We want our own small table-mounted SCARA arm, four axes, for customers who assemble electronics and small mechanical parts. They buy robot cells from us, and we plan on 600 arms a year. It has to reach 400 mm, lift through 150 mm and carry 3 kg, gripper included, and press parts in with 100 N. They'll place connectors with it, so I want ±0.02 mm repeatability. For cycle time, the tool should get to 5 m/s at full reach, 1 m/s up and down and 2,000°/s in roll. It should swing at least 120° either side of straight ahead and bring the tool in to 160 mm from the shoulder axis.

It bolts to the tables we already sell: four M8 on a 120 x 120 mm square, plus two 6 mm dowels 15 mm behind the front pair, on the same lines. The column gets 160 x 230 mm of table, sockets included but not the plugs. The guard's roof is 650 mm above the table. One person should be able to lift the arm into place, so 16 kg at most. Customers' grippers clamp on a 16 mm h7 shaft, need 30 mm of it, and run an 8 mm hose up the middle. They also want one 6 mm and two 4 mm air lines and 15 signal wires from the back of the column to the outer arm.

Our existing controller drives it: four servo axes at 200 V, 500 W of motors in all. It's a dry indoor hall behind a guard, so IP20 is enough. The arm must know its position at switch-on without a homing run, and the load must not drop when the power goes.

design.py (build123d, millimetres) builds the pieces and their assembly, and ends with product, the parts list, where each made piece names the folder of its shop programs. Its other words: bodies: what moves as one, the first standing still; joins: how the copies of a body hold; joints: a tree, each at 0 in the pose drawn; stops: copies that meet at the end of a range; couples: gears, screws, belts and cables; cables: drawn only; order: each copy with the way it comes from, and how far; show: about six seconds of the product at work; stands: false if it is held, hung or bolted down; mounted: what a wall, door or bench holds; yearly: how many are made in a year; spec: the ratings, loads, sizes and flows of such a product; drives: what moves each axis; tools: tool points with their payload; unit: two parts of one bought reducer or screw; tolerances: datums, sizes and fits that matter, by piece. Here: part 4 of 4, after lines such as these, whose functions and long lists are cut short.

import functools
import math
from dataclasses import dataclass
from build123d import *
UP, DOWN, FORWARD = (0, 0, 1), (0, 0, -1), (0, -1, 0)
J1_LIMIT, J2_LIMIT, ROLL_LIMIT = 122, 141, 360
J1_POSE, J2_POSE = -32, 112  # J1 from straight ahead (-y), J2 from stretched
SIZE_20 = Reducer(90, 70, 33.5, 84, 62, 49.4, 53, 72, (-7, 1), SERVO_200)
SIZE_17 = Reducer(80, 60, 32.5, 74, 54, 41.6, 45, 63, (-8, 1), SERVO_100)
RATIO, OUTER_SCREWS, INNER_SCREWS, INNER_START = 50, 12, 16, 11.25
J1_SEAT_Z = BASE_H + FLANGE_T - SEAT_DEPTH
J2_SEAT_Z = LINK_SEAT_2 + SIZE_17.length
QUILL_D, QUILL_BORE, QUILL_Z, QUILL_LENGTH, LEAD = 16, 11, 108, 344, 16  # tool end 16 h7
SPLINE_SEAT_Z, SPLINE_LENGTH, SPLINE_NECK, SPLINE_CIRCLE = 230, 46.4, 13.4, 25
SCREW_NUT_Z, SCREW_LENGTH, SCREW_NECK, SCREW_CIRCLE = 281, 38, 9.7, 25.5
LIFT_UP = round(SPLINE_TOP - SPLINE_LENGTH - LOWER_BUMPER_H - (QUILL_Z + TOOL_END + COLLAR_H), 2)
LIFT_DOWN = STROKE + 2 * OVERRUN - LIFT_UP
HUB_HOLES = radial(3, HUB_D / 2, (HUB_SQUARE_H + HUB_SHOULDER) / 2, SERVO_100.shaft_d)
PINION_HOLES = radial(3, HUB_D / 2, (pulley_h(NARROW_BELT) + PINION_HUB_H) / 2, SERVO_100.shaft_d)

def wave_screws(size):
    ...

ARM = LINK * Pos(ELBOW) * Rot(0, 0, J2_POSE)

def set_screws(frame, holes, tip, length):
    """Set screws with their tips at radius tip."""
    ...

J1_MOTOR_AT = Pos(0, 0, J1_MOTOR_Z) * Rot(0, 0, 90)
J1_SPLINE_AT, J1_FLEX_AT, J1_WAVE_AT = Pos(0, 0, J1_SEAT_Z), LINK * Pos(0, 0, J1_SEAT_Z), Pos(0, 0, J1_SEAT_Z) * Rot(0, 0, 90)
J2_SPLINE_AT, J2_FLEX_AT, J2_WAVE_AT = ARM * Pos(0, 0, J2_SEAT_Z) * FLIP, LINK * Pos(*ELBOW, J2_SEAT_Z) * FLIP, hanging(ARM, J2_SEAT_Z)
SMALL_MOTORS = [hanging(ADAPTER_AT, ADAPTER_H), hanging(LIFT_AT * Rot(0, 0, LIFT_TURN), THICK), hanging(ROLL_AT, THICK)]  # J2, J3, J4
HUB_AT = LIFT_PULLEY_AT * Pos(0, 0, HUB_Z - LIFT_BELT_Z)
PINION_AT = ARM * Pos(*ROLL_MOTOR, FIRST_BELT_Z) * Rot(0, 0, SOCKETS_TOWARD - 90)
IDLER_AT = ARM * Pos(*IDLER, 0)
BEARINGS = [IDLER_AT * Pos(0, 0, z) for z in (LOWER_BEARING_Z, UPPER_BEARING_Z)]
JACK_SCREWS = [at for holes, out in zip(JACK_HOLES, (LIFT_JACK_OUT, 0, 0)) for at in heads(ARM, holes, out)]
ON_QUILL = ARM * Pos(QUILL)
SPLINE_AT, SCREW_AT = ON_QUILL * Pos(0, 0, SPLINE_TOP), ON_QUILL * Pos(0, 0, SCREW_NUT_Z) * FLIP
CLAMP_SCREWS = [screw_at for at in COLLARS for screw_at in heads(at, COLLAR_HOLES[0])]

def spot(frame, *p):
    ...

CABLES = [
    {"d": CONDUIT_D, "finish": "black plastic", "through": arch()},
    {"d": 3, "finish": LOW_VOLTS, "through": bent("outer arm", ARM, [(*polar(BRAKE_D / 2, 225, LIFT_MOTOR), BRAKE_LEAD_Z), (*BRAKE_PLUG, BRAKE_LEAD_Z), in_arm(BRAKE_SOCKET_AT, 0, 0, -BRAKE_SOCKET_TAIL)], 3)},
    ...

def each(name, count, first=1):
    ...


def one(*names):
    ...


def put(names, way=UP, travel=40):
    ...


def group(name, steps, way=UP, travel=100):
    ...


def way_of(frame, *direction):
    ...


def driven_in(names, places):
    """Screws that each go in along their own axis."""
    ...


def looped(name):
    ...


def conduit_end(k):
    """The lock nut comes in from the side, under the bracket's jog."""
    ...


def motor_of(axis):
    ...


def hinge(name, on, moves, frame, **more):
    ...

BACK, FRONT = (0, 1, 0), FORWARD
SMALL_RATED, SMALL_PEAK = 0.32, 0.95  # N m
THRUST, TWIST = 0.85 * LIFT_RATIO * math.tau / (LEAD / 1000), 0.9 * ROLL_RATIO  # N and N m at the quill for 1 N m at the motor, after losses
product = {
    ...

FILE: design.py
    "bodies": {
        "base": ["Base-1"],
        "J1 rotor": one("J1 rotor", "J1 wave generator") + each("J1 set screw", 2),
        "inner link": one("Inner link", "J1 flexspline", "J2 flexspline", "J1 upper O-ring", "J2 lower O-ring", "Stop shoe", "Shoe screw", "Buffer screw", "Stop sleeve")
        + each("J1 ring screw", OUTER_SCREWS) + each("J2 ring screw", OUTER_SCREWS),
        "outer arm": one("Arm frame", "Arm cover", "J2 circular spline", "J2 upper O-ring", "J2 adapter", "J2 motor", "J2 encoder", "J3 motor", "J3 encoder", "J4 motor", "J4 encoder",
                         "Lift motor plate", "Roll motor plate", "Brake", "Lift belt", "First roll belt", "Second roll belt", "Idler housing", "Spline nut ring", "Screw nut ring",
                         "Idler bridge", "Nut plate", "Tower dowel", "Upper bumper", "Nut cover", "User panel", "Release button", "Button nut", "Button plug", "Earth screw",
                         "Brake yoke", "Brake socket", "Brake socket nut", "Brake plug")
        + [f"{name}-2" for name in ("Conduit fitting", "Cable seal", "Fitting nut", "Cable bracket", "Large union", "Large union nut", "User socket", "User plug", "Earth lug")]
        + each("Cable tie", 2, 3) + each("Small union", 2, 3) + each("Small union nut", 2, 3) + each("Jack screw", 2, 3) + each("Jack nut", 2, 3)
        + [copy for name, count in {"J2 spline screw": INNER_SCREWS, "Adapter screw": 4, "J2 motor screw": 2, "J3 motor screw": 2, "J4 motor screw": 2, "Motor post": 3, "Plate washer": 6,
                                    "Plate screw": 6, "Tension screw": 3, "Brake screw": 2, "Bearing outer ring": 2, "Idler washer": 3, "Idler screw": 3, "Bridge screw": 2,
                                    "Spline ring screw": 6, "Screw ring screw": 6, "Nut plate screw": 6, "Nut cover screw": 3, "Panel post": 3, "Panel screw": 3,
                                    "Cover top screw": 4, "Cover side screw": 4}.items() for copy in each(name, count)],
        "J2 rotor": one("J2 rotor", "J2 wave generator") + each("J2 set screw", 2),
        "J3 rotor": one("J3 rotor", "Lift pulley", "Brake hub", "Brake disc") + each("J3 set screw", 2),
        "J4 rotor": one("J4 rotor", "Pinion") + each("Pinion set screw", 2),
        "idler": one("Idler shaft", "Idler spacer", "Idler pulley", "Idler pinion", "Pulley key", "Pinion key") + each("Bearing inner ring", 2),
        "screw nut": one("Screw nut", "Screw pulley") + each("Screw pulley screw", 4),
        "spline nut": one("Spline nut", "Spline pulley", "Lower bumper") + each("Spline pulley screw", 4),
        "quill": ["Quill-1"] + each("Stop collar", 2) + each("Collar screw", 2),
    },
    # Every screw in a turning or belt-tensioning part, and in both reducers, is set with threadlocker.
    # Of the board's plugs only the headers are soldered; each is drawn as one with its mating plug
    "joins": [
        ["Flange dowel-1", "Base-1", "press"], ["Tower dowel-1", "Arm frame-1", "press"], ["Earth stud-1", "Rear plate-1", "press"],
        ["Lower bumper-1", "Spline nut-1", "glue"], ["Upper bumper-1", "Nut plate-1", "glue"], *[[name, "Quill-1", "clamp"] for name in each("Stop collar", 2)],
        ["Stop sleeve-1", "Buffer screw-1", "press"], *[[name, f"Cable bracket-{k}", "tie"] for k in (1, 2) for name in each("Cable tie", 2, 2 * k - 1)],
        ["Lift pulley-1", "Brake hub-1", "press"], ["Bearing outer ring-1", "Idler housing-1", "press"],
        *[[name, "Idler shaft-1", "press"] for name in one("Idler pulley", "Idler pinion") + each("Bearing inner ring", 2)],
        ["Button plug-1", "Release button-1", "press"], *[[f"User plug-{k}", f"User socket-{k}", "press"] for k in (1, 2)],
        *[[name, "Bottom plate-1", "press"] for name in each("Standoff", 4)], *[[f"Cable seal-{k}", f"Conduit fitting-{k}", "press"] for k in (1, 2)],
        *[[name, "Battery board-1", "solder"] for name in each("Encoder plug", 4) + one("Signal plug", "Cell plug")],
    ],
    "joints": [
        hinge("J1", "base", "inner link", Pos(0, 0, J1_SEAT_Z + 21), range=[-J1_LIMIT - J1_POSE, J1_LIMIT - J1_POSE]),
        hinge("J2", "inner link", "outer arm", ARM * Pos(0, 0, J2_SEAT_Z - 21), range=[-J2_LIMIT - J2_POSE, J2_LIMIT - J2_POSE]),
        hinge("J4", "outer arm", "spline nut", ON_QUILL * Pos(0, 0, SPLINE_SEAT_Z - 5), range=[-ROLL_LIMIT, ROLL_LIMIT]),
        {**hinge("J3", "spline nut", "quill", ON_QUILL * Pos(0, 0, SPLINE_SEAT_Z - 5), range=[-LIFT_DOWN, LIFT_UP]), "type": "slide"},
        hinge("J1 rotor", "base", "J1 rotor", J1_MOTOR_AT), hinge("J2 rotor", "outer arm", "J2 rotor", SMALL_MOTORS[0]),
        hinge("J3 rotor", "outer arm", "J3 rotor", SMALL_MOTORS[1]), hinge("J4 rotor", "outer arm", "J4 rotor", SMALL_MOTORS[2]),
        hinge("idler", "outer arm", "idler", BEARINGS[1]), hinge("screw nut", "outer arm", "screw nut", SCREW_AT * Pos(0, 0, -SCREW_LENGTH / 2)),
    ],
    # J1 and J2 end at the controller's limits, short of their buffers; the controller keeps J3 to its stroke, OVERRUN short of each bumper.
    "stops": [{"joint": "J3", "at": LIFT_UP, "between": ["Stop collar-1", "Lower bumper-1"]}, {"joint": "J3", "at": -LIFT_DOWN, "between": ["Stop collar-2", "Upper bumper-1"]}],
    "couples": [
        {"follows": "J1 rotor", "drive": "J1", "ratio": -RATIO, "between": one("J1 wave generator", "J1 flexspline"), "unit": True},
        {"follows": "J2 rotor", "drive": "J2", "ratio": RATIO, "between": one("J2 wave generator", "J2 flexspline"), "unit": True},
        {"follows": "screw nut", "drive": "J3", "ratio": -360 / LEAD, "between": one("Screw nut", "Quill"), "unit": True},
        {"follows": "J3 rotor", "drive": "screw nut", "between": one("Lift pulley", "Screw pulley"), "belt": "Lift belt-1"},
        {"follows": "idler", "drive": "J4", "between": one("Idler pinion", "Spline pulley"), "belt": "Second roll belt-1"},
        {"follows": "J4 rotor", "drive": "idler", "between": one("Pinion", "Idler pulley"), "belt": "First roll belt-1"},
    ],
    "drives": [
        {"joint": "J1", "by": one("J1 motor", "J1 rotor"), "rated": 25, "peak": 56, "speed": 600},
        {"joint": "J2", "by": one("J2 motor", "J2 rotor"), "rated": 12, "peak": 34, "speed": 600},
        {"joint": "J3", "by": one("J3 motor", "J3 rotor"), "rated": round(SMALL_RATED * THRUST), "peak": round(SMALL_PEAK * THRUST), "speed": 1100, "brake": True, "with": "J4"},
        {"joint": "J4", "by": one("J4 motor", "J4 rotor"), "rated": round(SMALL_RATED * TWIST, 1), "peak": round(SMALL_PEAK * TWIST, 2), "speed": 2600},
    ],
    "tools": [{"on": "Quill-1", "at": list(spot(ON_QUILL, 0, 0, QUILL_Z)), "payload_kg": 3}],
    "cables": CABLES,
    # The harness comes with the panel, and its other end with the top plate; the cover slides along the conduit. Its lugs and plugs are fastened after that,
    # those of the rear plate and the bottom plate while these stand off on their service loops. Cables have no step
    "order": [
        put("Base-1"), put(one("Flange dowel") + each("Stop screw", 2)),
        *group("J1 drive", [
            put("J1 flange-1"), put("J1 lower O-ring-1"), put(one("J1 circular spline", "J1 flexspline")), put(each("J1 spline screw", INNER_SCREWS), DOWN),
            *group("J1 motor", [put(motor_of("J1")), put("J1 motor O-ring-1"), put("J1 adapter-1"), put("J1 adapter O-ring-1"), put("J1 wave generator-1"),
                                *driven_in(each("J1 set screw", 2), set_screws(J1_WAVE_AT, wave_screws(SIZE_20), 0, 0))], DOWN, 50),
            put(each("J1 motor screw", 4), DOWN, 100)], UP, 110),
        put(each("Flange screw", 8), UP, 60),
        *group("link", [put("Inner link-1"), put("J1 upper O-ring-1", DOWN), put("J2 lower O-ring-1"), put("Stop shoe-1", DOWN), put("Shoe screw-1", DOWN), put("Buffer screw-1"), put("Stop sleeve-1")]),
        put(each("J1 ring screw", OUTER_SCREWS)),
        *group("arm", [put("Arm frame-1"), put("J2 upper O-ring-1", DOWN), put(one("J2 circular spline", "J2 flexspline"), DOWN), put(each("J2 spline screw", INNER_SCREWS), UP, 50)]),
        put(each("J2 ring screw", OUTER_SCREWS), DOWN),
        *group("J2 motor", [put("J2 adapter-1"), put(motor_of("J2")), put(each("J2 motor screw", 2), UP, 90), put("J2 wave generator-1", DOWN),
                            *driven_in(each("J2 set screw", 2), set_screws(J2_WAVE_AT, wave_screws(SIZE_17), 0, 0))]),
        put(each("Adapter screw", 4), UP, 100), put("Tower dowel-1"),
        *group("spline nut", [put(one("Spline nut ring", "Spline nut")), put("Lower bumper-1", DOWN)]),
        put(each("Spline ring screw", 6), UP, 70), put("Spline pulley-1", UP, 50), put(each("Spline pulley screw", 4), UP, 50),
        *group("idler", [
            put("Idler housing-1"),
            *group("idler shaft", [
                put("Idler shaft-1"), put("Pulley key-1", way_of(IDLER_AT, 1, 0, 0), 10), put("Idler pulley-1", UP, 50), put("Pinion key-1", way_of(IDLER_AT, 1, 0, 0), 30), put("Idler pinion-1"),
                put("Idler spacer-1"), put(["Bearing outer ring-2", "Bearing inner ring-2"]), put(one("Bearing outer ring", "Bearing inner ring"), DOWN)], UP, 60)]),
        *group("J4 motor", [
            put("Roll motor plate-1"), put(motor_of("J4")), put(each("J4 motor screw", 2), UP, 90), put("Pinion-1", DOWN),
            *driven_in(each("Pinion set screw", 2), set_screws(PINION_AT, PINION_HOLES, 0, 0))]),
        looped("First roll belt-1"), looped("Second roll belt-1"), put("Idler bridge-1"), put(each("Bridge screw", 2)),
        # Each belt is on both its pulleys and is set by its tension screw before its clamp screws are tightened; the second roll belt first, as it moves the idler.
        *driven_in(["Tension screw-3"], JACK_SCREWS[2:]), put(each("Idler washer", 3), UP, 60), put(each("Idler screw", 3), UP, 70),
        *driven_in(["Tension screw-2"], JACK_SCREWS[1:]), put(each("Plate washer", 3, 4), UP, 30), put(each("Plate screw", 3, 4), UP, 90),
        put(each("Motor post", 3)),
        *group("J3 motor", [
            put("Lift motor plate-1"), put("Brake yoke-1", DOWN), put(motor_of("J3")), put(each("J3 motor screw", 2), UP, 90),
            *group("lift pulley", [put("Brake hub-1"), put("Lift pulley-1")], DOWN), *driven_in(each("J3 set screw", 2), set_screws(HUB_AT, HUB_HOLES, 0, 0)),
            looped("Lift belt-1"), put(one("Brake", "Brake disc"), DOWN), put(each("Brake screw", 2), DOWN),
            put("Brake socket-1", UP, 20), put("Brake socket nut-1", DOWN)]),
        *group("quill", [
            put(one("Quill", "Screw nut", "Screw nut ring")), put("Screw pulley-1", DOWN, 190), put(each("Screw pulley screw", 4), DOWN, 190),
            put("Nut plate-1", UP, 180), put(each("Screw ring screw", 6), DOWN, 60), put("Upper bumper-1", UP, 140)], UP, 260),
        put(each("Nut plate screw", 6), UP, 60),
        *driven_in(["Tension screw-1"], JACK_SCREWS), put(each("Plate washer", 3), UP, 80), put(each("Plate screw", 3), UP, 90),
        put("Nut cover-1", DOWN, 115), put(each("Nut cover screw", 3), DOWN), put("Stop collar-1", DOWN, 50), *driven_in(["Collar screw-1"], CLAMP_SCREWS),
        put(each("Panel post", 3), UP, 60),
        *group("panel", [
            put("User panel-1"), *conduit_end(2), put(["Small union-3", "Small union-4"]), put(each("Small union nut", 2, 3), DOWN), put("Large union-2"), put("Large union nut-2", DOWN),
            put("User socket-2"), put(each("Jack screw", 2, 3)), put(each("Jack nut", 2, 3), DOWN), put("User plug-2", DOWN), put("Release button-1"), put("Button nut-1", DOWN), put("Button plug-1", DOWN)]),
        put(each("Panel screw", 3)), put("Earth lug-2", UP, 20), put("Earth screw-1", UP, 20), put("Brake plug-1", UP, 12),
        put("Arm cover-1", UP, 210), put(each("Cover top screw", 4)), put(each("Cover side screw", 4), UP, 150),
        put("Stop collar-2"), *driven_in(["Collar screw-2"], CLAMP_SCREWS[1:]),
        *group("top plate", [put("Top plate-1"), *conduit_end(1)]),
        put(each("Top plate screw", 4)), put("Earth lug-3", DOWN), put("Earth screw-2", DOWN),
        *group("rear plate", [
            put("Rear plate-1"), put("Earth stud-1", BACK), put(one("Signal connector", "Cell holder", "Holder contact", "Large union", "User socket") + each("Small union", 2), BACK, 60),
            put(each("Connector nut", 2) + one("Large union nut") + each("Small union nut", 2), FRONT, 60), put(each("Jack screw", 2), BACK), put(each("Jack nut", 2), FRONT),
            put("Power connector-1", BACK), put(each("Power connector screw", 4), BACK),
            put("Earth lug-1", FRONT), put("Earth nut-1", FRONT), put(one("Power plug", "Inner signal plug", "User plug"), FRONT)], BACK, 60),
        put(each("Rear plate screw", 6), BACK),
        *group("bottom plate", [
            put("Bottom plate-1"), put(each("Standoff", 4), DOWN),
            *group("board", [put("Battery board-1"), put(each("Encoder plug", 4) + one("Signal plug", "Cell plug"))]), put(each("Board screw", 4))], DOWN, 50),
        put(each("Bottom plate screw", 6), DOWN), put("Cell-1", BACK, 60), put(one("Cell cap", "Cap contact"), BACK),
    ],
    "show": [
        {"move": {"J3": -100}, "seconds": 0.6}, {"move": {"J3": 35}, "seconds": 0.6},
        {"move": {"J1": 70, "J2": -170, "J4": 180}, "seconds": 1.6},
        {"move": {"J3": -100}, "seconds": 0.6}, {"move": {"J4": 270}, "seconds": 0.4}, {"move": {"J3": 35}, "seconds": 0.6},
        {"move": {"J1": 0, "J2": 0, "J4": 0, "J3": 0}, "seconds": 1.6},
    ],
    # Bolted to a steel table inside a guard, which also keeps hands from the gaps between the links.
    "stands": False,
    "mounted": ["Base-1"],
    "spec": {"grams": 14000, "volts": 200, "watts": 500, "ip": 20, "mates": [["Base-1", "holes 120"]],
             "loads": [{"on": "Quill-1", "newtons": 100, "way": list(UP), "at": list(spot(ON_QUILL, 0, 0, QUILL_Z))}]},
}
